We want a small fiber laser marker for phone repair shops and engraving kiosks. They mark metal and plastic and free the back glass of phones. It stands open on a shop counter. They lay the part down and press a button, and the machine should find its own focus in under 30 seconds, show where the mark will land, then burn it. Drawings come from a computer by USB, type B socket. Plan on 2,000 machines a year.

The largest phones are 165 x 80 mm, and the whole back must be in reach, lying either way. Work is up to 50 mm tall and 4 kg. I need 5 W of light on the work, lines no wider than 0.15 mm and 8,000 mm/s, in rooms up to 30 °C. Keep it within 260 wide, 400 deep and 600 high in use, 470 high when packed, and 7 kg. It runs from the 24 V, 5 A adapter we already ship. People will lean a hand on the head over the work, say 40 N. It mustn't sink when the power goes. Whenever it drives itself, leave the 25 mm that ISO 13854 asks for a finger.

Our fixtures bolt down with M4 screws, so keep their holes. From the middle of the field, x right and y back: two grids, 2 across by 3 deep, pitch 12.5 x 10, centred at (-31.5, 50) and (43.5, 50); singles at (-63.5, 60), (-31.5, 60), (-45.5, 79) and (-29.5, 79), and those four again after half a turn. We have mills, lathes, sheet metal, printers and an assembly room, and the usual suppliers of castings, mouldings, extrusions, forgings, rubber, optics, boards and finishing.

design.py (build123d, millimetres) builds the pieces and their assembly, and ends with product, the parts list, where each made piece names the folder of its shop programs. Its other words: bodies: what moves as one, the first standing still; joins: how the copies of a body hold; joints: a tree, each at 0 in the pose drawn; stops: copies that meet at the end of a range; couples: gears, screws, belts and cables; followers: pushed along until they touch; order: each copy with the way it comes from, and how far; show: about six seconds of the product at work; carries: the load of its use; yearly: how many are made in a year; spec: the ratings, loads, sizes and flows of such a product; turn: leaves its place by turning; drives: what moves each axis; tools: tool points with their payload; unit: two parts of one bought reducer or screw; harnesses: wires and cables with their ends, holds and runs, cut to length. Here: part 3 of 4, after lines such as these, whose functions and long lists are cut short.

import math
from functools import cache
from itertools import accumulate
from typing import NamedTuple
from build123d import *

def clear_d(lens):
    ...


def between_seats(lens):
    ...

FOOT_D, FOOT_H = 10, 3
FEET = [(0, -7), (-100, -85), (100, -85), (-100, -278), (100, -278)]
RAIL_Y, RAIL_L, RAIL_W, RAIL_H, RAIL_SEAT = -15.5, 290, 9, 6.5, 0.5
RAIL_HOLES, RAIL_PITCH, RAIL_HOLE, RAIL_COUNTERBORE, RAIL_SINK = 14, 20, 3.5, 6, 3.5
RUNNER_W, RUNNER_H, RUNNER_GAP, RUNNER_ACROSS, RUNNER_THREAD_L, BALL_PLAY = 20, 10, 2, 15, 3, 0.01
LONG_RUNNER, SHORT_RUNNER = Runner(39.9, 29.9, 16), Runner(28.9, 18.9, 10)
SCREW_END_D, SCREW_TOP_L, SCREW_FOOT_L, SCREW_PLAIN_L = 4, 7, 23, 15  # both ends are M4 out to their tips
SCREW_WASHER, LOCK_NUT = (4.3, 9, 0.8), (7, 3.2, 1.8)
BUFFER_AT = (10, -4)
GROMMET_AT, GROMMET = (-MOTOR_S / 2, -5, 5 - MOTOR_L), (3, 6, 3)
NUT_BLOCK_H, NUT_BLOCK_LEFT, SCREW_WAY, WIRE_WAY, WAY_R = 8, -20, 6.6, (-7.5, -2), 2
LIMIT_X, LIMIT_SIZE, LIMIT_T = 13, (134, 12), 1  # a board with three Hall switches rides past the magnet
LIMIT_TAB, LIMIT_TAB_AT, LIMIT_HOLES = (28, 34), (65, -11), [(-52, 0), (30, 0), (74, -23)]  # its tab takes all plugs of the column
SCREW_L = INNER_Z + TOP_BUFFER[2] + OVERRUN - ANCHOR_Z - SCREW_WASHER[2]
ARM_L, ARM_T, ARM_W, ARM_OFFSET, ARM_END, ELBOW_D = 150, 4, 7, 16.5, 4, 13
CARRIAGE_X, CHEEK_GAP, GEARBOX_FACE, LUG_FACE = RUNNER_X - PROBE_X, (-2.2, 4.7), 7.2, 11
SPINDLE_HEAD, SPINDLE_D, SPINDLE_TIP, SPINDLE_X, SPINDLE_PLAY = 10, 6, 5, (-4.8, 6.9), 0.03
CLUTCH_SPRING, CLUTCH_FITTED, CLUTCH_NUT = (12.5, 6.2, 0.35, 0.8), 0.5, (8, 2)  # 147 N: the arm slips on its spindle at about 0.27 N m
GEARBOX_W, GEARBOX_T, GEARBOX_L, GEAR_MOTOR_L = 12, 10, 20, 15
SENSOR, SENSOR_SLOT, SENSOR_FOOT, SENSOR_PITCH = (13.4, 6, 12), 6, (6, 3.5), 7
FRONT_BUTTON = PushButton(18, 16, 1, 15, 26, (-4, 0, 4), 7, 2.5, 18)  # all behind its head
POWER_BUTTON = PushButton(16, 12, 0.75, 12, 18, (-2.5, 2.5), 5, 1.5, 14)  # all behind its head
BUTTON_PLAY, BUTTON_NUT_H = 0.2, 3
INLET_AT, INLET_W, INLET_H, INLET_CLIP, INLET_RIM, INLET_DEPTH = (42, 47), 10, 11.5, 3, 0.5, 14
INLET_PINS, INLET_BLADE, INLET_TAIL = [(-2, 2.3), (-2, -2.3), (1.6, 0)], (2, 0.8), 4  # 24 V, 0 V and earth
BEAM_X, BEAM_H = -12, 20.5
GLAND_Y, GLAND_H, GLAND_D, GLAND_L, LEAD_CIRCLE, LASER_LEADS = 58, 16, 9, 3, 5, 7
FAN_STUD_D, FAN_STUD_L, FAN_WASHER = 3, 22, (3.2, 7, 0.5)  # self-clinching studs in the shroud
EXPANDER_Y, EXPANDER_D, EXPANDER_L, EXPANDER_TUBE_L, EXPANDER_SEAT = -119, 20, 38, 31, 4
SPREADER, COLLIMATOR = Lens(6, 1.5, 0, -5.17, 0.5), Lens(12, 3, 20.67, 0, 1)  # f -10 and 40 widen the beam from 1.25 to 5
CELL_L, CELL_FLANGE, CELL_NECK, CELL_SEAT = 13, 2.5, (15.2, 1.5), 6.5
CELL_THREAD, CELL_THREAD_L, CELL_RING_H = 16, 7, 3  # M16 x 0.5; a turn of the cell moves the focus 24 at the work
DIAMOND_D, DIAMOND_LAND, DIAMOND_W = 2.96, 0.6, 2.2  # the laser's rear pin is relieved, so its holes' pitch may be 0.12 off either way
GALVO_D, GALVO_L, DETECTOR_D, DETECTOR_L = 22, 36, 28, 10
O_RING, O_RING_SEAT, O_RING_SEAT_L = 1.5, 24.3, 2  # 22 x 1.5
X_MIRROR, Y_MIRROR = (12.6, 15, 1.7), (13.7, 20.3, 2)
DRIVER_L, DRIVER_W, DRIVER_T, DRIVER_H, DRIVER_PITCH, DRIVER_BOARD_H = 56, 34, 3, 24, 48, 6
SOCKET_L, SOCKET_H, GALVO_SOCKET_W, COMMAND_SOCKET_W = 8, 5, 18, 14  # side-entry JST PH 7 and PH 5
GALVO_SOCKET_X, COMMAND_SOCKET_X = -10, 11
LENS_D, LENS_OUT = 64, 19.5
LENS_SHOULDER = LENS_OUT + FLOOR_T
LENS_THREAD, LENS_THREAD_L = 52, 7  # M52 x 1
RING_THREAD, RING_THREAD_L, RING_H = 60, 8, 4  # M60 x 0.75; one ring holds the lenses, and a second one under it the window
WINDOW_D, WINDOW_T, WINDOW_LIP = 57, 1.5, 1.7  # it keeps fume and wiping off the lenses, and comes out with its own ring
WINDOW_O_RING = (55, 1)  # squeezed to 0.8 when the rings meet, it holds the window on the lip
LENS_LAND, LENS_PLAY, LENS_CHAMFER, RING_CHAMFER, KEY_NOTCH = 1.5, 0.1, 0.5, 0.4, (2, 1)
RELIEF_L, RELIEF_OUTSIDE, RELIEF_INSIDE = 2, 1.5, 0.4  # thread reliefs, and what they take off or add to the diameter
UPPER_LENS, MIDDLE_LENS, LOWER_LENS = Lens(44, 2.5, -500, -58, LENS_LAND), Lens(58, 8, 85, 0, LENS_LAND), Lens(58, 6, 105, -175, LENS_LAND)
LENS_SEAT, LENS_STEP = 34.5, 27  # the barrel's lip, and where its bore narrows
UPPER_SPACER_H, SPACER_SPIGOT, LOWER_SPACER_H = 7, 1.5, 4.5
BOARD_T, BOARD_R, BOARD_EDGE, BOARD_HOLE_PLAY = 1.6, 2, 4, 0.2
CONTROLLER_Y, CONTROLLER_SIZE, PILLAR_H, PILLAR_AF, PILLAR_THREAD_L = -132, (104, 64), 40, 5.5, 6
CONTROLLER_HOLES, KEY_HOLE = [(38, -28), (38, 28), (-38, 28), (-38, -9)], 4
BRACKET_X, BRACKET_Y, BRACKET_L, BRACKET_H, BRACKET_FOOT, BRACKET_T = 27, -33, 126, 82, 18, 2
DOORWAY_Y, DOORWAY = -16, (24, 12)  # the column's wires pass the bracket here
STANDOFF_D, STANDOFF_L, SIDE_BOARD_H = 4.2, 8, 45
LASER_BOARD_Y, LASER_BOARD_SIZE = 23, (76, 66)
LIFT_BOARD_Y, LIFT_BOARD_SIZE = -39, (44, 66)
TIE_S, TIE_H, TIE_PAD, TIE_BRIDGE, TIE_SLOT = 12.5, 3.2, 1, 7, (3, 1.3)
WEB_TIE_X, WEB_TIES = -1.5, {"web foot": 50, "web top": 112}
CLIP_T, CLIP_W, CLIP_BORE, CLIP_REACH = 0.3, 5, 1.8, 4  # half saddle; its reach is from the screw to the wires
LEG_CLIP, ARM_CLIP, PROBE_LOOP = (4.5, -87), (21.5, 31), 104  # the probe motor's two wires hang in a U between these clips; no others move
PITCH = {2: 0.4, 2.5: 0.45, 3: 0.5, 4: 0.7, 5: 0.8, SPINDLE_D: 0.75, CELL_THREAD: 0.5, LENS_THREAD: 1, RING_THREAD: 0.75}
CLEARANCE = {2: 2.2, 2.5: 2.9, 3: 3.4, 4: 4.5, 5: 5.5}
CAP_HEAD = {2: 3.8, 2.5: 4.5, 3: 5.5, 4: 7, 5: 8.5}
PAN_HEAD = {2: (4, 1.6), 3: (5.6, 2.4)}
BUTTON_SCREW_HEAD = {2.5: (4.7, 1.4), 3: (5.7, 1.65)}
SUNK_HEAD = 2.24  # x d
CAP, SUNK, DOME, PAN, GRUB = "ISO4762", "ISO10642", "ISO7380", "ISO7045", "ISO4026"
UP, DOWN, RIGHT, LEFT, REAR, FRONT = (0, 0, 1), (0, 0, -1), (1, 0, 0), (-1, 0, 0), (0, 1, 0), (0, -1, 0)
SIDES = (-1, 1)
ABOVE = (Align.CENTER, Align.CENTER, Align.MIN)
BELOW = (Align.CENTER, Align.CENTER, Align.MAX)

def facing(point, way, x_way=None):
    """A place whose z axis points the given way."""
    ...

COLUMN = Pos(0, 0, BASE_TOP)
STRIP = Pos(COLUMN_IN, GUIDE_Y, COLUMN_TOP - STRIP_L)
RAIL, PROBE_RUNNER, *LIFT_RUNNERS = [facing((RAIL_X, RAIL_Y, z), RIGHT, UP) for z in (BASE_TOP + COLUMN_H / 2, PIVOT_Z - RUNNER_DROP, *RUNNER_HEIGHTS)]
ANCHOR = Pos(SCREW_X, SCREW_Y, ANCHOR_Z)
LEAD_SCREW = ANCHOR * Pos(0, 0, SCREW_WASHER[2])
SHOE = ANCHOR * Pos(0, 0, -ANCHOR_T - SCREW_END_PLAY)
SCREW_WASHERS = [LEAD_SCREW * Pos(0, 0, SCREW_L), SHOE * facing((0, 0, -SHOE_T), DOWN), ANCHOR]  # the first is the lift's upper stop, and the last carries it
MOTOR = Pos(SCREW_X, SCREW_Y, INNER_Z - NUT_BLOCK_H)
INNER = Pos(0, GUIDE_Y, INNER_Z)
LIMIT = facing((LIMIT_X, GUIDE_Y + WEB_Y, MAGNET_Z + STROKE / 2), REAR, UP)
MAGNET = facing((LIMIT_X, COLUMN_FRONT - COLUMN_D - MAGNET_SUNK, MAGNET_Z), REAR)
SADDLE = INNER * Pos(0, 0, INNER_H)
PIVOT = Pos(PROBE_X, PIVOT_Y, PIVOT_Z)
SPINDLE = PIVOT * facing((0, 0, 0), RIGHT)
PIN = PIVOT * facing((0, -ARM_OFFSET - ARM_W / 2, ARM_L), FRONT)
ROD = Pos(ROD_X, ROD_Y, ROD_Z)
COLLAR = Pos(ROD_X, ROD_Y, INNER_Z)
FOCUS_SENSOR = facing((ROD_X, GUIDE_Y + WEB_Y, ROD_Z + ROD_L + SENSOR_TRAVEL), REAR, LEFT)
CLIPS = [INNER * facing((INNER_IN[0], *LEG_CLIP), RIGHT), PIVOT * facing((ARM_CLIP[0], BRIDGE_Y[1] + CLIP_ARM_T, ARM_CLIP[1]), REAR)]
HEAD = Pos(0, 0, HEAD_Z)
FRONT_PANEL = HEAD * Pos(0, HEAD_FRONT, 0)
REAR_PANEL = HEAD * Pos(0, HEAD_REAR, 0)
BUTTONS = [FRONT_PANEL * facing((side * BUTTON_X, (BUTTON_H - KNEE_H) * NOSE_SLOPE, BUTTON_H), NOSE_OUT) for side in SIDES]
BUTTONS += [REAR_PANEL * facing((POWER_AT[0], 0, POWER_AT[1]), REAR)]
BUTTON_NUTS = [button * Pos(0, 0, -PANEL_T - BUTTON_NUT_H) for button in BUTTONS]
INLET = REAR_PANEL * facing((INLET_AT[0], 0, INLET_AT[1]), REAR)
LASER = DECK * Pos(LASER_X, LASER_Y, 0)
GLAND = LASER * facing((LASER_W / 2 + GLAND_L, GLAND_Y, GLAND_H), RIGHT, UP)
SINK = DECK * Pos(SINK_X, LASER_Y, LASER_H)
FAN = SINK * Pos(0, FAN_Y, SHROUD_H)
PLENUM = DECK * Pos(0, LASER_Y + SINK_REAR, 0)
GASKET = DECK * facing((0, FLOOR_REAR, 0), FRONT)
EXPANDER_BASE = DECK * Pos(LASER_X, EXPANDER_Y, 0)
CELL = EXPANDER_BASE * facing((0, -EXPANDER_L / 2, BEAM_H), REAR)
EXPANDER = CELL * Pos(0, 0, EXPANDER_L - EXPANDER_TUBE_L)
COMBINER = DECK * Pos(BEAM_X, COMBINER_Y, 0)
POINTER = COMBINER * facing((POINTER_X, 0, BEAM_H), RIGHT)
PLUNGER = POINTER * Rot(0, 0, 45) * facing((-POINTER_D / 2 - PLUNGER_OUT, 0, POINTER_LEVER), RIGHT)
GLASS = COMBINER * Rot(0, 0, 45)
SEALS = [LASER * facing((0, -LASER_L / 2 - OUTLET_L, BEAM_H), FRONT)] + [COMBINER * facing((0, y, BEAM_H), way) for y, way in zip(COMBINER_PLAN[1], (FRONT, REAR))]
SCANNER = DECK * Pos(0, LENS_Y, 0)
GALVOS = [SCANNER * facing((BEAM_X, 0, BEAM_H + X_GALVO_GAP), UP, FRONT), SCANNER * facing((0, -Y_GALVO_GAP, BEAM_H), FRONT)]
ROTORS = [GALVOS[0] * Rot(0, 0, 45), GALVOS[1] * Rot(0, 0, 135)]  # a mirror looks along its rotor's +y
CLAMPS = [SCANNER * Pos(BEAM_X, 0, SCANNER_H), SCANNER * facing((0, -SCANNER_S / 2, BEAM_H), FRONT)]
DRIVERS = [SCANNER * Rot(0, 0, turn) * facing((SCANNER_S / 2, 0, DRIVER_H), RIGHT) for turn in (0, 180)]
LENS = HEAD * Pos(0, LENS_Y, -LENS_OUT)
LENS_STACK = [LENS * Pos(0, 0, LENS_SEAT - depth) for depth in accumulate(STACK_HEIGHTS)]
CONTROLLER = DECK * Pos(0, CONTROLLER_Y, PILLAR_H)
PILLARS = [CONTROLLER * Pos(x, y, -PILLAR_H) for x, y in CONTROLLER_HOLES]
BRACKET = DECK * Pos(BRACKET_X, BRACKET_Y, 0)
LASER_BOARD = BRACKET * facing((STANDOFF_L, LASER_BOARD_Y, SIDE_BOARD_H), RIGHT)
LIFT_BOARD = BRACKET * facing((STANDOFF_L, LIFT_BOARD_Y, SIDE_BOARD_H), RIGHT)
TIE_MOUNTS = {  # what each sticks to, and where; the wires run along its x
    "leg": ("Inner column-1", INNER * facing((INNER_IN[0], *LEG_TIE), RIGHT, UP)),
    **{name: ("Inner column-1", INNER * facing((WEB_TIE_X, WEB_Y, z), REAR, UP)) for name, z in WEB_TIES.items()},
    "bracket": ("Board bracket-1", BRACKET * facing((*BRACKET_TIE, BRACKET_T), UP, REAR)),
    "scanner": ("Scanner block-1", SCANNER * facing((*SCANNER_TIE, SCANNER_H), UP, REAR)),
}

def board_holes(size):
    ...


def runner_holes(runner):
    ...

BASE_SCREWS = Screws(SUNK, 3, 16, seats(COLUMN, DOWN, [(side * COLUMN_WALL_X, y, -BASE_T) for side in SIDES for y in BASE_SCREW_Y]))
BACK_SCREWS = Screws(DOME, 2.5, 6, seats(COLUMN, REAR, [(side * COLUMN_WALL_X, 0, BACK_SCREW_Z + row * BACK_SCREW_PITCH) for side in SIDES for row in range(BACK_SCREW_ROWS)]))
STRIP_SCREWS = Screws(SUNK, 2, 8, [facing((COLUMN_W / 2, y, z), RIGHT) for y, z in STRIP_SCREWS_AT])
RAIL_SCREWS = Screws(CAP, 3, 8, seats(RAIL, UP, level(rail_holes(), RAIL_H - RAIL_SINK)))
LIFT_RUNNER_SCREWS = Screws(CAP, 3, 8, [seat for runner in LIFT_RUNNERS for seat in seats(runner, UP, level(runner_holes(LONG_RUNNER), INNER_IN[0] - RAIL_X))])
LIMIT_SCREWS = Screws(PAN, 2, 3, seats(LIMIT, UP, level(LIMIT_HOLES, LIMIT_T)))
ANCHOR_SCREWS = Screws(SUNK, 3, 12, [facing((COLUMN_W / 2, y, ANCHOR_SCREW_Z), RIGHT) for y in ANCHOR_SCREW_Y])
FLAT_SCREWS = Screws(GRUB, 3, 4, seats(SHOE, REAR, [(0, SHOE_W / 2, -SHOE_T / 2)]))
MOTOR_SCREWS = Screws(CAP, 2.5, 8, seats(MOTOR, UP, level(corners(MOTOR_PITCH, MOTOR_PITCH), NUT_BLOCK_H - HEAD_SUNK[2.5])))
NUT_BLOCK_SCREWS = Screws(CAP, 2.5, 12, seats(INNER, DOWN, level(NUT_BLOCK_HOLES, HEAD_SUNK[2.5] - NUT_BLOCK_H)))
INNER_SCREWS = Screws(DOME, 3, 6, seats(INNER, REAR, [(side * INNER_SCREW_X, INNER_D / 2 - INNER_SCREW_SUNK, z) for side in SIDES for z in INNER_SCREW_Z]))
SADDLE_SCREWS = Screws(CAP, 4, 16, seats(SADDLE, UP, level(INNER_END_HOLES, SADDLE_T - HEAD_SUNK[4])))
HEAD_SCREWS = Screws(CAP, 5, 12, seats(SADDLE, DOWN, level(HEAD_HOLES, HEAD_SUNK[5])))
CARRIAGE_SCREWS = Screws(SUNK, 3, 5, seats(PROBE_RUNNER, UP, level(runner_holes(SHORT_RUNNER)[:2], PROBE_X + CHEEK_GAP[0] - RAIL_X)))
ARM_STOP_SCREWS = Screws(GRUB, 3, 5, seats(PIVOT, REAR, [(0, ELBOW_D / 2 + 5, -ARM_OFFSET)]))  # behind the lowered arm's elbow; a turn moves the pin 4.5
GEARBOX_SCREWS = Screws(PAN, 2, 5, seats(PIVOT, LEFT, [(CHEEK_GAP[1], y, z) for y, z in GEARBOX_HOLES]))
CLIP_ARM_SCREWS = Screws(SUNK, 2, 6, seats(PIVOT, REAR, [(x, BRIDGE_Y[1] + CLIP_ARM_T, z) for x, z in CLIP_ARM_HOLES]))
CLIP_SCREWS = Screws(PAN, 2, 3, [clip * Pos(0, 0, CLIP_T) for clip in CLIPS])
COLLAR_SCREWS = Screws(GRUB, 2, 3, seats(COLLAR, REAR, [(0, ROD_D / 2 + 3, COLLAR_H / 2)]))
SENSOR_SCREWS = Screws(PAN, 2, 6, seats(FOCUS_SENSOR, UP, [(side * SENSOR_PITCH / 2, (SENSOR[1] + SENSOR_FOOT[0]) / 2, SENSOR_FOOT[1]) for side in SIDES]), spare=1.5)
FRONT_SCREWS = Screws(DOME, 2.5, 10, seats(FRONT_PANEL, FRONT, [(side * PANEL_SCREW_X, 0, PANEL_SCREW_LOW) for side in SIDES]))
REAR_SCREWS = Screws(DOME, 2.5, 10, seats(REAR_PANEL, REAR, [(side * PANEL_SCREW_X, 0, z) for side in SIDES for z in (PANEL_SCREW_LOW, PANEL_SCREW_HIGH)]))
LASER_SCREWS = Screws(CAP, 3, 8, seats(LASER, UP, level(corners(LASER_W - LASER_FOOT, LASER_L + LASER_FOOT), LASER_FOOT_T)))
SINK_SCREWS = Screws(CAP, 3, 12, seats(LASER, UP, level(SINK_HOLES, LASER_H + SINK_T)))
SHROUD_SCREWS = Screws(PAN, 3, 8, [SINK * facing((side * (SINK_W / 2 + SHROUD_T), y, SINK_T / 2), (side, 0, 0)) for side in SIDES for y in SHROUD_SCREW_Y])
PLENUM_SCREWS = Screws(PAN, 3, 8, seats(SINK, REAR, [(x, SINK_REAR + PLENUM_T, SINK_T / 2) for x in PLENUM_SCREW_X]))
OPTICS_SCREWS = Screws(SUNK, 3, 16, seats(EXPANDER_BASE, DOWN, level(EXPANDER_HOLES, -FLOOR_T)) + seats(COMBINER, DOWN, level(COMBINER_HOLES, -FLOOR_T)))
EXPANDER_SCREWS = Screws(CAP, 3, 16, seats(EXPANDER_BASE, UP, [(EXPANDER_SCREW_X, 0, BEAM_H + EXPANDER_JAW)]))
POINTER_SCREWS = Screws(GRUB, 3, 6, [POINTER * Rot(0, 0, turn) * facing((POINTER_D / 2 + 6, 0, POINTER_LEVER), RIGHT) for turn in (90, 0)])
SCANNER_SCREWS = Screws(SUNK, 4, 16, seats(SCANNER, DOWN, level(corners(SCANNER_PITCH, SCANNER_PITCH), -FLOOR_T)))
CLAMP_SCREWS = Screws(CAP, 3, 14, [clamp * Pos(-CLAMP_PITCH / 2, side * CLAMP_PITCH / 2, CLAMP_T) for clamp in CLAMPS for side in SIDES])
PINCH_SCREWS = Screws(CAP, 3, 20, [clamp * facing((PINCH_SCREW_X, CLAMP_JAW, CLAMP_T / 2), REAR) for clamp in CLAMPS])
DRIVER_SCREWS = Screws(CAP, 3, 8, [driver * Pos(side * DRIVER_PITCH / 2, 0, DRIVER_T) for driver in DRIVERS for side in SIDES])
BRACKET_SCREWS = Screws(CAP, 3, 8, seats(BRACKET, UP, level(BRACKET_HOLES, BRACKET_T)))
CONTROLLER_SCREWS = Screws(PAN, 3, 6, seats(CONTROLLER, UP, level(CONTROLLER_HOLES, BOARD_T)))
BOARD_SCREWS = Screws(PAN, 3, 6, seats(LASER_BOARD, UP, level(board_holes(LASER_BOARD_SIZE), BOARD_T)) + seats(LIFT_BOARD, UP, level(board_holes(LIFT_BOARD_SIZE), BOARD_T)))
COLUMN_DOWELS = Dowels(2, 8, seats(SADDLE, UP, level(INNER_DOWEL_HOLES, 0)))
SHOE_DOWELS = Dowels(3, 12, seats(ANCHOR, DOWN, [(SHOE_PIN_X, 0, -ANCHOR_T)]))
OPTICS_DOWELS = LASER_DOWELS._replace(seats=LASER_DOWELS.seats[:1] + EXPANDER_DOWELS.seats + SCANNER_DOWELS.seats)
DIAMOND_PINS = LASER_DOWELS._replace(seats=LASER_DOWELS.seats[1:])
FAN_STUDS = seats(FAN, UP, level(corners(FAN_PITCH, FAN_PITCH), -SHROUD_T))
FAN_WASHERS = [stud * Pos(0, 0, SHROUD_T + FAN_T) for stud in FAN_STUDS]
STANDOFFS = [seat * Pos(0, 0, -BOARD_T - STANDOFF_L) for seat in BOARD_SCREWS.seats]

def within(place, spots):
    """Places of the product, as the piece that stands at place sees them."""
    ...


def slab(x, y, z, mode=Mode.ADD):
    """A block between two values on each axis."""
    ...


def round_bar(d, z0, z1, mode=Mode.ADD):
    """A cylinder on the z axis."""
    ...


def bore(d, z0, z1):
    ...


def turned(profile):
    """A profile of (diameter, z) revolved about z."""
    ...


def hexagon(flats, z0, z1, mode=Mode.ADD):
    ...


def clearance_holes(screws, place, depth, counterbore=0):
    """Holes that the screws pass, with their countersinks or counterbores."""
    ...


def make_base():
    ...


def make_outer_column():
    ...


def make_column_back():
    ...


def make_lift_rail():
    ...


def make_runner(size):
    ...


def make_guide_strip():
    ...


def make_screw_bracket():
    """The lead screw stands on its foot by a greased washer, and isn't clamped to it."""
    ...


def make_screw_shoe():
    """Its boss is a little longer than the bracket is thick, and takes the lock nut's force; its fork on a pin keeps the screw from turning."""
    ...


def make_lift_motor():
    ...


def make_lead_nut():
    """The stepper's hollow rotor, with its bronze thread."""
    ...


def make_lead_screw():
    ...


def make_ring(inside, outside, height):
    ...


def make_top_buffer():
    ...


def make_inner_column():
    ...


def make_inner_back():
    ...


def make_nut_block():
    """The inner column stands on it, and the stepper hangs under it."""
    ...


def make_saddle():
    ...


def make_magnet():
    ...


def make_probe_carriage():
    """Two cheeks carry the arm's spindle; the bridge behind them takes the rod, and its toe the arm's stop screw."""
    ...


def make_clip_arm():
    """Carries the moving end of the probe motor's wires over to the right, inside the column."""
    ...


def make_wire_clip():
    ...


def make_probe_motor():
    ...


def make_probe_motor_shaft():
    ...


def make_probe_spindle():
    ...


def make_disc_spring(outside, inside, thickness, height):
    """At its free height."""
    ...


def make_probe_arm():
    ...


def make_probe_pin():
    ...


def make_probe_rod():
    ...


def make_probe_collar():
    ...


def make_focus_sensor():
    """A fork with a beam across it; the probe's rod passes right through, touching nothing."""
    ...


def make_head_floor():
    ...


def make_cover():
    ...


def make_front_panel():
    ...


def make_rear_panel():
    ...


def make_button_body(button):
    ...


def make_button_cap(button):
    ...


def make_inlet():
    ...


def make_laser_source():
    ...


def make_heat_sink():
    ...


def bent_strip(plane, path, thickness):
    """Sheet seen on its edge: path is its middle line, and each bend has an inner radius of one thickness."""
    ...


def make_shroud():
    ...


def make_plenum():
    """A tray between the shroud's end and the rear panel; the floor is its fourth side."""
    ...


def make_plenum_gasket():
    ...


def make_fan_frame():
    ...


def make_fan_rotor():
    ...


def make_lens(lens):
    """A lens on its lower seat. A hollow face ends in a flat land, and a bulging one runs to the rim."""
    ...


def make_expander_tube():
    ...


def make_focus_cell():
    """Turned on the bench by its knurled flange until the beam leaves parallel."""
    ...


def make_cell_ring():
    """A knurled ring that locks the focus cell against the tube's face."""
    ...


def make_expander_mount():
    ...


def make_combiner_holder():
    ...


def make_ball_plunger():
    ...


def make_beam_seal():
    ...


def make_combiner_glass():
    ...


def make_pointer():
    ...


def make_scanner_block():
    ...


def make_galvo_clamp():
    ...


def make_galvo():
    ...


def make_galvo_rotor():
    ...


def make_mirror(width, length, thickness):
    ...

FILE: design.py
def make_galvo_driver():
    with BuildPart() as driver:
        Box(DRIVER_L, DRIVER_W, DRIVER_T, align=ABOVE)  # cooling plate
        Box(30, 20, DRIVER_BOARD_H, align=ABOVE)  # power stage under the board
        with Locations((0, 0, DRIVER_BOARD_H)):
            Box(40, DRIVER_W, BOARD_T, align=ABOVE)
            for x, width in ((GALVO_SOCKET_X, GALVO_SOCKET_W), (COMMAND_SOCKET_X, COMMAND_SOCKET_W)):
                with Locations((x, (DRIVER_W - SOCKET_L) / 2, BOARD_T)):
                    Box(width, SOCKET_L, SOCKET_H, align=ABOVE)
            with Locations((0, -11)), GridLocations(7, 0, 5, 1):  # trimmers
                Box(5, 9, 6, align=ABOVE)
            with Locations((-13, 2), (13, 2)):  # capacitors
                round_bar(8, 0, 9)
        with GridLocations(DRIVER_PITCH, 0, 2, 1):
            Hole(CLEARANCE[DRIVER_SCREWS.d] / 2)
    return driver.part


def make_lens_barrel():
    top, neck = LENS_SHOULDER + LENS_THREAD_L, LENS_THREAD - RELIEF_OUTSIDE
    with BuildPart() as barrel:
        turned([(0, 0), (LENS_D - 2 * LENS_CHAMFER, 0), (LENS_D, LENS_CHAMFER), (LENS_D, LENS_SHOULDER), (neck, LENS_SHOULDER), (neck, LENS_SHOULDER + RELIEF_L),
                (LENS_THREAD, LENS_SHOULDER + RELIEF_L), (LENS_THREAD, top - LENS_CHAMFER), (LENS_THREAD - 2 * LENS_CHAMFER, top), (0, top)])
        Hole(clear_d(UPPER_LENS) / 2)
        bore(UPPER_LENS.d + LENS_PLAY, 0, LENS_SEAT)
        bore(LOWER_LENS.d + LENS_PLAY, 0, LENS_STEP)
        bore(RING_THREAD, 0, RING_THREAD_L)
        bore(RING_THREAD + RELIEF_INSIDE, RING_THREAD_L, RING_THREAD_L + RELIEF_L)
    return barrel.part


def make_upper_spacer():
    step = UPPER_SPACER_H - SPACER_SPIGOT
    with BuildPart() as spacer:
        turned([(clear_d(MIDDLE_LENS), 0), (MIDDLE_LENS.d, 0), (MIDDLE_LENS.d, step), (UPPER_LENS.d, step), (UPPER_LENS.d, UPPER_SPACER_H),
                (clear_d(UPPER_LENS), UPPER_SPACER_H), (clear_d(UPPER_LENS), step - LENS_LAND)])
    return spacer.part


def make_lower_spacer():
    return make_ring(clear_d(LOWER_LENS), LOWER_LENS.d, LOWER_SPACER_H)


def make_lens_ring():
    width, depth = KEY_NOTCH
    with BuildPart() as ring:
        round_bar(RING_THREAD, 0, RING_H)
        chamfer(ring.edges().filter_by(GeomType.CIRCLE), RING_CHAMFER)
        Hole(clear_d(LOWER_LENS) / 2)
        with BuildSketch(), PolarLocations(WINDOW_D / 2 + width, 2):  # notches for the key, outside the O-ring's land
            SlotOverall(2 * width, width)
        extrude(amount=depth, mode=Mode.SUBTRACT)
    return ring.part


def make_window_ring():
    with BuildPart() as ring:
        round_bar(RING_THREAD, 0, RING_H)
        chamfer(ring.edges().filter_by(GeomType.CIRCLE), RING_CHAMFER)
        Hole(clear_d(LOWER_LENS) / 2)
        bore(WINDOW_D + LENS_PLAY, WINDOW_LIP, RING_H)
        Box(LENS_D, *KEY_NOTCH, align=ABOVE, mode=Mode.SUBTRACT)  # notches for the key
    return ring.part


def make_lens_window():
    with BuildPart() as window:
        round_bar(WINDOW_D, 0, WINDOW_T)
    return window.part


# ---- Boards
def make_board(size, holes):
    with BuildPart() as board:
        with BuildSketch():
            RectangleRounded(*size, BOARD_R)
            with Locations(*holes):
                Circle((BOARD_SCREWS.d + BOARD_HOLE_PLAY) / 2, mode=Mode.SUBTRACT)
        extrude(amount=BOARD_T)
    return board.part


def make_controller_board():
    bare = make_board(CONTROLLER_SIZE, CONTROLLER_HOLES)
    with BuildPart() as board:
        add(bare)
        with within(CONTROLLER, POINTER_SCREWS.seats[:1]):  # a key reaches the pointer's upright screw through it
            bore(KEY_HOLE, 0, PILLAR_H)
    return board.part


def make_laser_driver_board():
    return make_board(LASER_BOARD_SIZE, board_holes(LASER_BOARD_SIZE))


def make_lift_driver_board():
    return make_board(LIFT_BOARD_SIZE, board_holes(LIFT_BOARD_SIZE))


def make_limit_board():
    with BuildPart() as board:
        with BuildSketch():
            RectangleRounded(*LIMIT_SIZE, BOARD_R)
            with Locations(LIMIT_TAB_AT):
                RectangleRounded(*LIMIT_TAB, BOARD_R)
            with Locations(*LIMIT_HOLES):
                Circle((LIMIT_SCREWS.d + BOARD_HOLE_PLAY) / 2, mode=Mode.SUBTRACT)
        extrude(amount=LIMIT_T)
    return board.part


def make_board_bracket():
    middle = BRACKET_T / 2
    with BuildPart() as bracket:
        extrude(bent_strip(Plane.XZ, [(middle, BRACKET_H), (middle, middle), (BRACKET_FOOT, middle)], BRACKET_T), BRACKET_L / 2, both=True)
        slab((0, 3 * BRACKET_T), [DOORWAY_Y - BRACKET_Y + side * DOORWAY[0] / 2 for side in SIDES], (0, DOORWAY[1]), Mode.SUBTRACT)
        with within(BRACKET, STANDOFFS):
            bore(STANDOFF_D, 0, BRACKET_T)
        clearance_holes(BRACKET_SCREWS, BRACKET, BRACKET_T)
    return bracket.part


# ---- Standard parts
def make_pillar():
    d = CONTROLLER_SCREWS.d
    with BuildPart() as pillar:
        hexagon(PILLAR_AF, 0, PILLAR_H)
        round_bar(d, -PILLAR_THREAD_L, 0)
        bore(d, PILLAR_H - PILLAR_THREAD_L, PILLAR_H)
    return pillar.part


def make_tie_mount():
    with BuildPart() as mount:
        with BuildSketch():
            RectangleRounded(TIE_S, TIE_S, 1)
        extrude(amount=TIE_PAD)
        Box(TIE_BRIDGE, TIE_BRIDGE, TIE_H, align=ABOVE)
        with Locations(*[Pos(0, 0, TIE_PAD) * Rot(0, 0, turn) for turn in (0, 90)]):
            Box(TIE_S, *TIE_SLOT, align=ABOVE, mode=Mode.SUBTRACT)
    return mount.part


def make_o_ring(inside, cord):
    with BuildPart() as ring:
        Torus((inside + cord) / 2, cord / 2)
    return ring.part


def make_foot(d, height):
    with BuildPart() as foot:
        Cone(0.42 * d, d / 2, height, align=BELOW)
    return foot.part


def make_nut(d, flats, height, collar=0):
    across = flats / math.cos(math.radians(30))
    edge = (across - flats) / 3
    with BuildPart() as nut:
        turned([(d, 0), (flats - 0.1, 0), (across + 0.1, edge), (across + 0.1, height - edge), (flats - 0.1, height), (d, height)])
        hexagon(flats, 0, height, Mode.INTERSECT)
        if collar:  # holds the nylon insert
            turned([(d, height), (flats - 0.5, height), (0.8 * flats, height + collar), (d, height + collar)])
    return nut.part


@cache
def make_screw(standard, d, length):
    if standard == CAP:
        head = [(d, 0), (CAP_HEAD[d], 0), (CAP_HEAD[d], 0.9 * d), (0.9 * CAP_HEAD[d], d)]
    elif standard == SUNK:
        head = [(d, (1 - SUNK_HEAD) * d / 2), (SUNK_HEAD * d, 0)]
    elif standard == GRUB:
        head = [(d, 0)]
    else:
        across, high = (PAN_HEAD if standard == PAN else BUTTON_SCREW_HEAD)[d]
        head = [(d, 0), (across, 0), (across, high)]
    top = head[-1][1]
    with BuildPart() as screw:
        turned([(0, -length), (0.76 * d, -length), (d, 0.12 * d - length), *head, (0, top)])
        if standard in (PAN, DOME):
            fillet(screw.edges().filter_by(GeomType.CIRCLE).sort_by(Axis.Z)[-1], top * (0.55 if standard == PAN else 0.9))
        if standard == PAN:
            with Locations(Pos(0, 0, top), Pos(0, 0, top) * Rot(0, 0, 90)):  # cross recess
                Box(0.9 * d, 0.2 * d, 0.6 * top, align=BELOW, mode=Mode.SUBTRACT)
        else:
            hexagon(d * {CAP: 0.8, GRUB: 0.5}.get(standard, 0.62), top - 0.45 * d, top, Mode.SUBTRACT)
    return screw.part


def make_stud(d, length):
    with BuildPart() as stud:
        round_bar(d, 0, length)
        chamfer(stud.edges().sort_by(Axis.Z)[-1], 0.12 * d)
    return stud.part


def make_dowel(d, length):
    with BuildPart() as dowel:
        round_bar(d, 0, length)
        chamfer(dowel.edges().filter_by(GeomType.CIRCLE), d / 10)
    return dowel.part


def make_diamond_pin():
    """Its head bears on two lands across the line to its twin."""
    d, half = DIAMOND_PINS.d, DIAMOND_PINS.length / 2
    flank = [(DIAMOND_LAND / 2, -DIAMOND_D / 2), (DIAMOND_W / 2, 0), (DIAMOND_LAND / 2, DIAMOND_D / 2)]
    with BuildPart() as pin:
        round_bar(d, -half, 0)
        round_bar(DIAMOND_D, 0, half)
        ends = pin.edges().filter_by(GeomType.CIRCLE).sort_by(Axis.Z)
        chamfer([ends[0], ends[-1]], d / 10)
        with BuildSketch():
            Circle(d)
            Polygon(*flank, *[(-x, -y) for x, y in flank], align=None, mode=Mode.SUBTRACT)
        extrude(amount=half, mode=Mode.SUBTRACT)
    return pin.part


def pinned(dowels):
    return [seat * Pos(0, 0, -dowels.length / 2) * make_dowel(dowels.d, dowels.length) for seat in dowels.seats]


def fitted(screws):
    return [seat * make_screw(*screws[:3]) for seat in screws.seats]


def placed(places, piece):
    return [place * piece for place in places]


if __name__ == "__main__":
    assembly = Compound(children=[
        COLUMN * make_base(),  # Base-1
        *placed([Pos(x, y, FOOT_H) for x, y in FEET], make_foot(FOOT_D, FOOT_H)),  # Foot
        COLUMN * make_outer_column(),  # Outer column-1
        COLUMN * make_column_back(),  # Column back-1
        STRIP * make_guide_strip(),  # Guide strip-1
        RAIL * make_lift_rail(),  # Lift rail-1
        *placed(LIFT_RUNNERS, make_runner(LONG_RUNNER)),  # Lift runner
        LIMIT * make_limit_board(),  # Limit board-1
        ANCHOR * make_screw_bracket(),  # Screw bracket-1
        ANCHOR * facing((*BUFFER_AT, 0), DOWN) * make_foot(FOOT_D, FOOT_H),  # Buffer-1
        *pinned(SHOE_DOWELS),  # Shoe pin
        SHOE * make_screw_shoe(),  # Screw shoe-1
        LEAD_SCREW * make_lead_screw(),  # Lead screw-1
        *placed(SCREW_WASHERS, make_ring(*SCREW_WASHER)),  # Lead screw washer
        *placed([washer * Pos(0, 0, SCREW_WASHER[2]) for washer in SCREW_WASHERS[:2]], make_nut(SCREW_END_D, *LOCK_NUT)),  # Lock nut
        MOTOR * make_lift_motor(),  # Lift motor-1
        MOTOR * make_lead_nut(),  # Lead nut-1

        INNER * make_nut_block(),  # Nut block-1
        MOTOR * Pos(0, 0, NUT_BLOCK_H) * make_top_buffer(),  # Top buffer-1
        INNER * make_inner_column(),  # Inner column-1
        INNER * make_inner_back(),  # Inner back-1
        MAGNET * make_magnet(),  # Magnet-1
        SADDLE * make_saddle(),  # Saddle-1
        *pinned(COLUMN_DOWELS),  # Column dowel
        PROBE_RUNNER * make_runner(SHORT_RUNNER),  # Probe runner-1
        PIVOT * make_probe_carriage(),  # Probe carriage-1
        PIVOT * make_clip_arm(),  # Clip arm-1
        *placed(CLIPS, make_wire_clip()),  # Wire clip
        PIVOT * make_probe_motor(),  # Probe motor-1
        SPINDLE * Pos(0, 0, GEARBOX_FACE) * make_probe_motor_shaft(),  # Probe motor shaft-1
        SPINDLE * make_probe_spindle(),  # Probe spindle-1
        SPINDLE * Pos(0, 0, ARM_T / 2) * make_disc_spring(*CLUTCH_SPRING),  # Clutch spring-1
        SPINDLE * Pos(0, 0, ARM_T / 2 + CLUTCH_FITTED) * make_nut(SPINDLE_D, *CLUTCH_NUT),  # Clutch nut-1
        PIVOT * make_probe_arm(),  # Probe arm-1
        PIN * make_probe_pin(),  # Probe pin-1
        ROD * make_probe_rod(),  # Probe rod-1
        COLLAR * make_probe_collar(),  # Probe collar-1
        FOCUS_SENSOR * make_focus_sensor(),  # Focus sensor-1
        HEAD * make_head_floor(),  # Head floor-1
        HEAD * make_cover(),  # Cover-1
        FRONT_PANEL * make_front_panel(),  # Front panel-1
        REAR_PANEL * make_rear_panel(),  # Rear panel-1
        *placed(BUTTONS[:2], make_button_body(FRONT_BUTTON)),  # Button
        *placed(BUTTONS[:2], make_button_cap(FRONT_BUTTON)),  # Button cap
        BUTTONS[2] * make_button_body(POWER_BUTTON),  # Power button-1
        BUTTONS[2] * make_button_cap(POWER_BUTTON),  # Power button cap-1
        *placed(BUTTON_NUTS[:2], make_nut(FRONT_BUTTON.thread, FRONT_BUTTON.nut, BUTTON_NUT_H)),  # Button nut
        BUTTON_NUTS[2] * make_nut(POWER_BUTTON.thread, POWER_BUTTON.nut, BUTTON_NUT_H),  # Power button nut-1
        INLET * make_inlet(),  # Power inlet-1
        *pinned(OPTICS_DOWELS),  # Optics dowel
        DIAMOND_PINS.seats[0] * make_diamond_pin(),  # Diamond pin-1
        LASER * make_laser_source(),  # Laser source-1
        SINK * make_heat_sink(),  # Heat sink-1
        SINK * make_shroud(),  # Shroud-1
        PLENUM * make_plenum(),  # Plenum-1
        GASKET * make_plenum_gasket(),  # Plenum gasket-1
        FAN * make_fan_frame(),  # Fan frame-1
        FAN * make_fan_rotor(),  # Fan rotor-1
        *placed(FAN_STUDS, make_stud(FAN_STUD_D, FAN_STUD_L)),  # Fan stud
        *placed(FAN_WASHERS, make_ring(*FAN_WASHER)),  # Fan washer
        *placed([washer * Pos(0, 0, FAN_WASHER[2]) for washer in FAN_WASHERS], make_nut(FAN_STUD_D, 5.5, 2.4, collar=1.6)),  # Fan nut
        EXPANDER_BASE * make_expander_mount(),  # Expander mount-1
        EXPANDER * make_expander_tube(),  # Expander tube-1
        EXPANDER * Pos(0, 0, EXPANDER_TUBE_L - EXPANDER_SEAT) * make_lens(SPREADER),  # Spreading lens-1
        EXPANDER * Pos(0, 0, -CELL_RING_H) * make_cell_ring(),  # Cell ring-1
        CELL * make_focus_cell(),  # Focus cell-1
        CELL * Pos(0, 0, CELL_SEAT - between_seats(COLLIMATOR)) * make_lens(COLLIMATOR),  # Collimating lens-1
        COMBINER * make_combiner_holder(),  # Combiner holder-1
        GLASS * facing((0, 0, BEAM_H), REAR) * make_combiner_glass(),  # Combiner glass-1
        POINTER * make_pointer(),  # Red pointer-1
        PLUNGER * make_ball_plunger(),  # Pointer plunger-1
        *placed(SEALS, make_beam_seal()),  # Beam seal
        SCANNER * make_scanner_block(),  # Scanner block-1
        *placed([clamp * Pos(0, 0, -O_RING_SEAT_L / 2) for clamp in CLAMPS], make_o_ring(GALVO_D, O_RING)),  # Galvo O-ring
        *placed(CLAMPS, make_galvo_clamp()),  # Galvo clamp
        *placed(GALVOS, make_galvo()),  # Galvo motor
        *placed(ROTORS, make_galvo_rotor()),  # Galvo rotor
        ROTORS[0] * make_mirror(*X_MIRROR),  # X mirror-1
        ROTORS[1] * make_mirror(*Y_MIRROR),  # Y mirror-1
        *placed(DRIVERS, make_galvo_driver()),  # Galvo driver
        LENS * make_lens_barrel(),  # Lens barrel-1
        LENS_STACK[0] * make_lens(UPPER_LENS),  # Upper lens-1
        LENS_STACK[1] * make_upper_spacer(),  # Upper spacer-1
        LENS_STACK[2] * make_lens(MIDDLE_LENS),  # Middle lens-1
        LENS_STACK[3] * make_lower_spacer(),  # Lower spacer-1
        LENS_STACK[4] * make_lens(LOWER_LENS),  # Lower lens-1
        LENS_STACK[5] * make_lens_ring(),  # Lens ring-1
        LENS_STACK[6] * make_window_ring(),  # Window ring-1
        LENS_STACK[6] * Pos(0, 0, WINDOW_LIP) * make_lens_window(),  # Lens window-1
        LENS_STACK[6] * Pos(0, 0, (WINDOW_LIP + WINDOW_T + RING_H) / 2) * make_o_ring(*WINDOW_O_RING),  # Window O-ring-1
        *placed(PILLARS, make_pillar()),  # Pillar
        CONTROLLER * make_controller_board(),  # Controller board-1
        BRACKET * make_board_bracket(),  # Board bracket-1
        *placed(STANDOFFS, make_ring(BOARD_SCREWS.d, STANDOFF_D, STANDOFF_L)),  # Standoff
        LASER_BOARD * make_laser_driver_board(),  # Laser driver board-1
        LIFT_BOARD * make_lift_driver_board(),  # Lift driver board-1
        *placed([place for _, place in TIE_MOUNTS.values()], make_tie_mount()),  # Tie mount
        *fitted(BASE_SCREWS),  # Base screw
        *fitted(BACK_SCREWS),  # Column back screw
        *fitted(STRIP_SCREWS),  # Guide strip screw
        *fitted(RAIL_SCREWS),  # Rail screw
        *fitted(LIFT_RUNNER_SCREWS),  # Lift runner screw
        *fitted(LIMIT_SCREWS),  # Limit board screw
        *fitted(ANCHOR_SCREWS),  # Screw bracket screw
        *fitted(FLAT_SCREWS),  # Set screw
        *fitted(MOTOR_SCREWS),  # Motor screw
        *fitted(NUT_BLOCK_SCREWS),  # Nut block screw
        *fitted(INNER_SCREWS),  # Inner back screw
        *fitted(SADDLE_SCREWS),  # Saddle screw
        *fitted(HEAD_SCREWS),  # Head screw
        *fitted(CARRIAGE_SCREWS),  # Runner screw
        *fitted(ARM_STOP_SCREWS),  # Arm stop screw
        *fitted(GEARBOX_SCREWS),  # Probe motor screw
        *fitted(CLIP_ARM_SCREWS),  # Clip arm screw
        *fitted(CLIP_SCREWS),  # Wire clip screw
        *fitted(COLLAR_SCREWS),  # Collar screw
        *fitted(SENSOR_SCREWS),  # Sensor screw
        *fitted(FRONT_SCREWS),  # Front panel screw
        *fitted(REAR_SCREWS),  # Rear panel screw
        *fitted(LASER_SCREWS),  # Laser screw
        *fitted(SINK_SCREWS),  # Heat sink screw
        *fitted(SHROUD_SCREWS),  # Shroud screw
        *fitted(PLENUM_SCREWS),  # Plenum screw
        *fitted(OPTICS_SCREWS),  # Optics screw
        *fitted(EXPANDER_SCREWS),  # Expander screw
        *fitted(POINTER_SCREWS),  # Pointer screw
        *fitted(SCANNER_SCREWS),  # Scanner screw
        *fitted(CLAMP_SCREWS),  # Galvo clamp screw
        *fitted(PINCH_SCREWS),  # Pinch screw
        *fitted(DRIVER_SCREWS),  # Galvo driver screw
        *fitted(BRACKET_SCREWS),  # Bracket screw
        *fitted(CONTROLLER_SCREWS),  # Controller screw
        *fitted(BOARD_SCREWS),  # Board screw
    ])


# ---- The product
SCREW_SETS = {
    "Base screw": BASE_SCREWS, "Column back screw": BACK_SCREWS, "Guide strip screw": STRIP_SCREWS, "Rail screw": RAIL_SCREWS,
    "Lift runner screw": LIFT_RUNNER_SCREWS, "Limit board screw": LIMIT_SCREWS, "Wire clip screw": CLIP_SCREWS, "Clip arm screw": CLIP_ARM_SCREWS,
    "Screw bracket screw": ANCHOR_SCREWS, "Set screw": FLAT_SCREWS, "Motor screw": MOTOR_SCREWS, "Nut block screw": NUT_BLOCK_SCREWS,
    "Inner back screw": INNER_SCREWS, "Saddle screw": SADDLE_SCREWS, "Head screw": HEAD_SCREWS, "Runner screw": CARRIAGE_SCREWS,
    "Probe motor screw": GEARBOX_SCREWS, "Arm stop screw": ARM_STOP_SCREWS, "Collar screw": COLLAR_SCREWS, "Sensor screw": SENSOR_SCREWS,
    "Front panel screw": FRONT_SCREWS, "Rear panel screw": REAR_SCREWS, "Laser screw": LASER_SCREWS, "Heat sink screw": SINK_SCREWS,
    "Shroud screw": SHROUD_SCREWS, "Plenum screw": PLENUM_SCREWS, "Optics screw": OPTICS_SCREWS, "Expander screw": EXPANDER_SCREWS,
    "Pointer screw": POINTER_SCREWS, "Scanner screw": SCANNER_SCREWS, "Galvo clamp screw": CLAMP_SCREWS, "Pinch screw": PINCH_SCREWS,
    "Galvo driver screw": DRIVER_SCREWS, "Bracket screw": BRACKET_SCREWS, "Controller screw": CONTROLLER_SCREWS, "Board screw": BOARD_SCREWS,
}
COUNTS = {"Foot": len(FEET), "Pillar": len(PILLARS), "Standoff": len(STANDOFFS), "Button nut": 2, "Button": 2, "Galvo clamp": 2,
          "Galvo motor": 2, "Galvo driver": 2, "Galvo O-ring": 2, "Beam seal": len(SEALS), "Lift runner": len(LIFT_RUNNERS),
          "Column dowel": len(COLUMN_DOWELS.seats), "Optics dowel": len(OPTICS_DOWELS.seats), **dict.fromkeys(("Fan stud", "Fan washer", "Fan nut"), len(FAN_STUDS)),
          **{name: len(screws.seats) for name, screws in SCREW_SETS.items()}}

PLATE, PROFILE, SHEET = "aluminium 6061-T6", "aluminium 6063-T6", "aluminium 5052-H32"
GREY, BLACK, BARE = "#787e89 anodised aluminium", "#1e1f23 anodised aluminium", "aluminium"
STEPPER = f"lead screw stepper motor NEMA 11, non-captive, 51 long, 0.67 A, 0.12 N m, with leads; Tr6 x 1, {SCREW_L:g} long between M4 ends"
BALL_GUIDE = f"profile rail and carriage miniature 9, {RAIL_L} long, 2.55 kN: two long carriages, lightly preloaded, and a standard one without preload or wipers"
GEAR_MOTOR = "micro worm gear motor N20, 5 V 0.2 A, 10 rpm, 0.2 N m, holds 0.4 N m, D shaft 3"
PUSH_BUTTON = "panel push button 16 mm, conical head 18, momentary, 3 A"
LATCHING_BUTTON = "panel push button 12 mm, conical head 16, latching, 2 A 36 V"
AXIAL_FAN = "axial fan with brushless motor, 60 x 15, 24 V 1.9 W, 5900 rpm, 41 m3/h, 80 Pa, with tacho lead"
GALVANOMETER = "galvanometer scanner motor 22 mm with angle detector and mirror mount, 15 V 5 W"


def copies(*names):
    """All copies of the pieces named."""
    return [copy for name in names for copy in ([name] if name[-1].isdigit() or name[0] == "@" else [f"{name}-{k + 1}" for k in range(COUNTS.get(name, 1))])]


def spot(place):
    return [round(v, 3) for v in place.position]


def heading(place, sign=1):
    return [round(sign * v, 6) for v in place.z_axis.direction]


def made(name, material, finish, **more):
    return {name: {"folder": name.lower().replace(" ", "_"), "material": material, "finish": finish, **more}}


def bought(name, unit, material, finish, grams, **more):
    return {name: {"bought": unit, "material": material, "finish": finish, "grams": grams, **more}}


def threads(male, d, z0, z1, points=((0, 0),), pitch=None):
    return [{"male": male, "d": d, "pitch": pitch or PITCH[d], "from": [x, y, z0], "to": [x, y, z1]} for x, y in points]


def threads_at(place, spots, d, z0, z1):
    """Inside threads of the piece at place, along the z axes of other places."""
    return [{"male": False, "d": d, "pitch": PITCH[d], "from": spot(place.inverse() * at * Pos(0, 0, z0)), "to": spot(place.inverse() * at * Pos(0, 0, z1))} for at in spots]


def runner_threads(runner):
    return threads(False, LIFT_RUNNER_SCREWS.d, RUNNER_H, RUNNER_H - RUNNER_THREAD_L, runner_holes(runner))


def button_thread(button, male):
    return threads(male, button.thread, 0, -button.thread_l if male else BUTTON_NUT_H, pitch=button.pitch)


def first(*names):
    return {"put": copies(*names)}


def put(way, travel, *names):
    return {"put": copies(*names), "from": list(way), "travel": travel}


def from_behind(sideways, *names, **more):
    """In through the column's open back, then sideways onto its wall."""
    return {"put": copies(*names), "path": [[sideways, 0, 0], [0, 60, 0]], **more}


def drive_in(name, part=slice(None)):
    """The screws of a set, or a part of them, in one step for each way that they come from."""
    screws, ways = SCREW_SETS[name], {}
    for copy, seat in zip(copies(name)[part], screws.seats[part]):
        ways.setdefault(tuple(heading(seat)), []).append(copy)
    return [put(way, screws.length + 10, *group) for way, group in ways.items()]


def rail_screws(covered):
    """Those that lie under a runner, or the others."""
    runners = [(PROBE_RUNNER, SHORT_RUNNER), *[(place, LONG_RUNNER) for place in LIFT_RUNNERS]]
    return [copy for copy, seat in zip(copies("Rail screw"), RAIL_SCREWS.seats)
            if covered == any(abs(seat.position.Z - place.position.Z) < (runner.length + RAIL_COUNTERBORE) / 2 for place, runner in runners)]


def joint(name, kind, on, place, axis, travel=None, **more):
    return {"name": name, "type": kind, "on": on, "moves": name, "at": spot(place), "axis": list(axis), **({"range": travel} if travel else {}), **more}


def tie_mounts(*names):
    return [f"Tie mount-{list(TIE_MOUNTS).index(name) + 1}" for name in names]


def ties(bundle, *names, **more):
    """A cable tie on each of these mounts, round a bundle of that diameter."""
    places = {name: TIE_MOUNTS[name][1] * facing((0, 0, TIE_H + bundle / 2), RIGHT) for name in names}
    return {name: {"tie": tie_mounts(name)[0], "at": spot(place), "along": heading(place), **more} for name, place in places.items()}


def clipped(k):
    place = CLIPS[k] * facing((CLIP_REACH, 0, CLIP_BORE / 2), REAR)
    return {"by": f"Wire clip-{k + 1}", "at": spot(place), "along": heading(place), "after": f"Wire clip screw-{k + 1}"}


def stuck(by, on, point, along, **more):
    return {"by": by, "on": on, "at": list(point), "along": list(along), **more}


def breakout(point, along):
    return {"at": list(point), "along": list(along)}


def socket(board, reference, **more):
    return {"board": f"{board} board-1", "ref": reference, **more}


def end(on, by, place, **more):
    """The wires leave along the place's z axis, and stand in a row along its x axis."""
    return {"on": on, "by": by, "at": spot(place), "out": heading(place), "row": heading(place * facing((0, 0, 0), RIGHT)), **more}


def wires(start, finish, size, amps, nets, colours, first_pin=1):
    """One wire for each net, pin by pin."""
    return [[net, f"{start}.{first_pin + k}", f"{finish}.{k + 1}", f"{size} {colour}", amps] for k, (net, colour) in enumerate(zip(nets.split(), colours.split()))]


def link(name, start, finish, length, points, *wiring, after="Controller screw-1", **more):
    """A harness of one run, wired pin by pin."""
    return {"name": name, "after": after, "ends": {"source": start, "load": finish}, "runs": [{"via": ["source", length, *map(list, points), "load"], **more}],
            "wires": wires("source", "load", *wiring) if wiring else []}


def driver_socket(k, x, pins):
    return end(f"Galvo driver-{k + 1}", f"JST PH {pins}", DRIVERS[k] * facing((x, DRIVER_W / 2, DRIVER_BOARD_H + BOARD_T + SOCKET_H / 2), REAR))


def galvo_cable(k, length, points):
    # The screen's drain wire goes to pin 7, and isn't listed
    galvo = end(f"Galvo motor-{k + 1}", "JST PH 7", GALVOS[k] * facing((0, (DETECTOR_D + SOCKET_L) / 2, GALVO_L + DETECTOR_L / 2), REAR))
    cores = [("COIL+", "red", 0.6), ("COIL-", "blue", 0.6), ("LAMP", "yellow", 0.03), ("CELL_A", "white", 0.001), ("CELL_B", "green", 0.001), ("COMMON", "brown", 0.03)]
    cable = {"kind": "6x0.08 screened cable", "from": "source", "to": "load", "cores": [[net, str(pin), str(pin), *core] for pin, (net, *core) in enumerate(cores, 1)]}
    return {**link(f"{'XY'[k]} galvo", driver_socket(k, GALVO_SOCKET_X, 7), galvo, length, points), "cables": [cable]}


def button_tags(name, k, button=FRONT_BUTTON):
    common, closing = button.tags[-2:]
    return end(name, "solder", BUTTONS[k] * facing(((common + closing) / 2, 0, -button.depth - button.tag_l), DOWN), pitch=closing - common)


# Each unit in the column plugs into the limit board, and one cable with a plug at each end goes on into the head.
COLUMN_NETS = [("FOCUS", "violet", 0.002), ("M1", "brown", 0.2), ("M2", "grey", 0.2), ("B2", "blue", 0.67), ("B1", "red", 0.67), ("A1", "green", 0.67), ("A2", "black", 0.67),
               ("UPPER", "yellow", 0.002), ("LOWER", "white", 0.002), ("GND", "black", 0.025), ("+5V", "orange", 0.025)]
COLUMN_HARNESSES = [
    {"name": "Motors", "after": "Collar screw-1",
     "ends": {
         "stepper plug": socket("Limit", "J2"), "probe plug": socket("Limit", "J3"),
         "stepper": end("Lift motor-1", "lead", MOTOR * Pos(*GROMMET_AT) * facing((-0.8, 0, GROMMET[2] / 2), UP, REAR), pitch=1.2),
         "probe motor": end("Probe motor-1", "solder", PIVOT * facing((GEARBOX_FACE + GEARBOX_T / 2, 0, GEARBOX_L - GEARBOX_W / 2 + GEAR_MOTOR_L + 2), UP, REAR),
                            pitch=8, after="Probe motor screw-1"),
     },
     "holds": {**ties(2.7, *WEB_TIES), **ties(1.7, "leg", after="Wire clip screw-1"), "leg clip": clipped(0), "arm clip": clipped(1),
               "tape": stuck("tape", "Lift motor-1", (-7.9, -22, 230), UP, after="Motor screw-1")},
     "runs": [
         ["stepper plug", 37, [-1, -9, 385], "web top"], ["probe plug", 35, [-3, -9, 385], "web top"],
         ["web top", 62.5, [-1, -20, 335], "web foot"],
         ["web foot", 76, [-2, -21, 280], [-6, -21.3, 262], [-9.5, -23, 250], "tape", 30, "stepper"],
         ["web foot", 79, [-8, -20.5, 280], [-12.5, -20, 250], "leg", 66, [-14.5, -15.5, 197], [-14.5, -14, 181], "leg clip"],
         ["leg clip", PROBE_LOOP, [-3, -6, 94], "arm clip"],
         ["arm clip", 34, [5, -7, 119], [-2, -9, 119], [-4.3, -17, 119], "probe motor"],
     ],
     "wires": [*wires("stepper plug", "stepper", "AWG28 silicone", 0.67, "B2 B1 A1 A2", "blue red green black"),
               *wires("probe plug", "probe motor", "AWG30 silicone", 0.2, "M1 M2", "red black")]},
    link("Focus sensor", socket("Limit", "J4"), end("Focus sensor-1", "lead", FOCUS_SENSOR * facing((0, SENSOR[1] / 2 + SENSOR_FOOT[0], SENSOR_FOOT[1] / 2), REAR), pitch=1),
         55, [(-11, -10, 383), (-11, -18, 366)], "AWG28", 0.015, "+5V GND FOCUS", "brown blue black", after="Collar screw-1"),
    {"name": "Column", "after": "Head screw-1",
     "ends": {"head": socket("Lift driver", "J3"), "column": socket("Limit", "J1")},
     "holds": ties(3.7, "bracket"),
     "runs": [["head", 42, [46, -62, 452], "bracket"], {"via": ["bracket", 88, [36, -22, 448.5], [26, -15, 448], [17, -13, 441], [12, -11, 428], "column"], "cover": "braid"}],
     "wires": [[net, f"head.{pin}", f"column.{pin}", f"AWG28 silicone {colour}", amps] for pin, (net, colour, amps) in enumerate(COLUMN_NETS, 1)]},
]
HEAD_HARNESSES = [
    link("Inlet", end("Power inlet-1", "solder", INLET * facing((0, 0, -INLET_DEPTH - INLET_TAIL), DOWN),
                      pins={str(pin): spot(INLET * Pos(*point, -INLET_DEPTH - INLET_TAIL)) for pin, point in enumerate(INLET_PINS, 1)}),
         socket("Laser driver", "J1"), 80, [(38, 38, 482), (31, 47, 490), (36, 56, 497)], "AWG20 silicone", 5, "VIN GND PE", "red black green-yellow", after="Rear panel screw-1"),
    link("Power button", button_tags("Power button-1", 2, POWER_BUTTON), socket("Laser driver", "J2"), 80, [(44, 34, 513), (49, 50, 504), (49, 50, 491)],
         "AWG26", 0.002, "BUTTON GND", "white black", after="Rear panel screw-1"),
    {"name": "Laser", "after": "Controller screw-1",
     "ends": {"laser": end("Laser source-1", "lead", GLAND, pins={str(pin): spot(GLAND * place) for pin, place in enumerate(PolarLocations(LEAD_CIRCLE / 2, LASER_LEADS), 1)}),
              "pump": socket("Laser driver", "J6"), "control": socket("Laser driver", "J7")},
     "holds": {"fork": breakout((27, 41, 461), RIGHT)},
     "runs": [["laser", 14, "fork", 23, [38, 39, 467], "pump"], ["fork", 60, [44, 37, 463], [49, 29, 477], "control"]],
     "wires": [*wires("laser", "pump", "AWG20 silicone", 5, "ANODE CATHODE", "red black"),
               *wires("laser", "control", "AWG26", 0.15, "TEMP GND PULSE +24V EMIT", "yellow black green orange white", first_pin=3)]},
    link("Lift supply", socket("Laser driver", "J3"), socket("Lift driver", "J1"), 45, [(48, -45, 519)], "AWG24", 0.7, "+24V GND", "red black"),
    link("Controller supply", socket("Laser driver", "J4"), socket("Controller", "J2"), 110, [(48, -45, 525), (45, -95, 522)], "AWG24", 1.2, "+24V GND", "red black"),
    link("Laser signals", socket("Laser driver", "J5"), socket("Controller", "J4"), 125, [(49, -55, 492), (45, -80, 511), (36, -100, 513), (10, -103, 509)],
         "AWG28", 0.002, "GND GATE POWER CURRENT TEMP ARM PULSE", "black white green blue yellow orange violet"),
    link("Lift signals", socket("Lift driver", "J2"), socket("Controller", "J3"), 55, [(49, -96, 499), (36, -101, 504)],
         "AWG28", 0.002, "GND STEP DIR ENABLE UNFOLD FOLD STALL AT_FOCUS AT_TOP AT_BOTTOM BLOCKED SERIAL", "black brown red orange yellow green blue violet grey white black brown"),
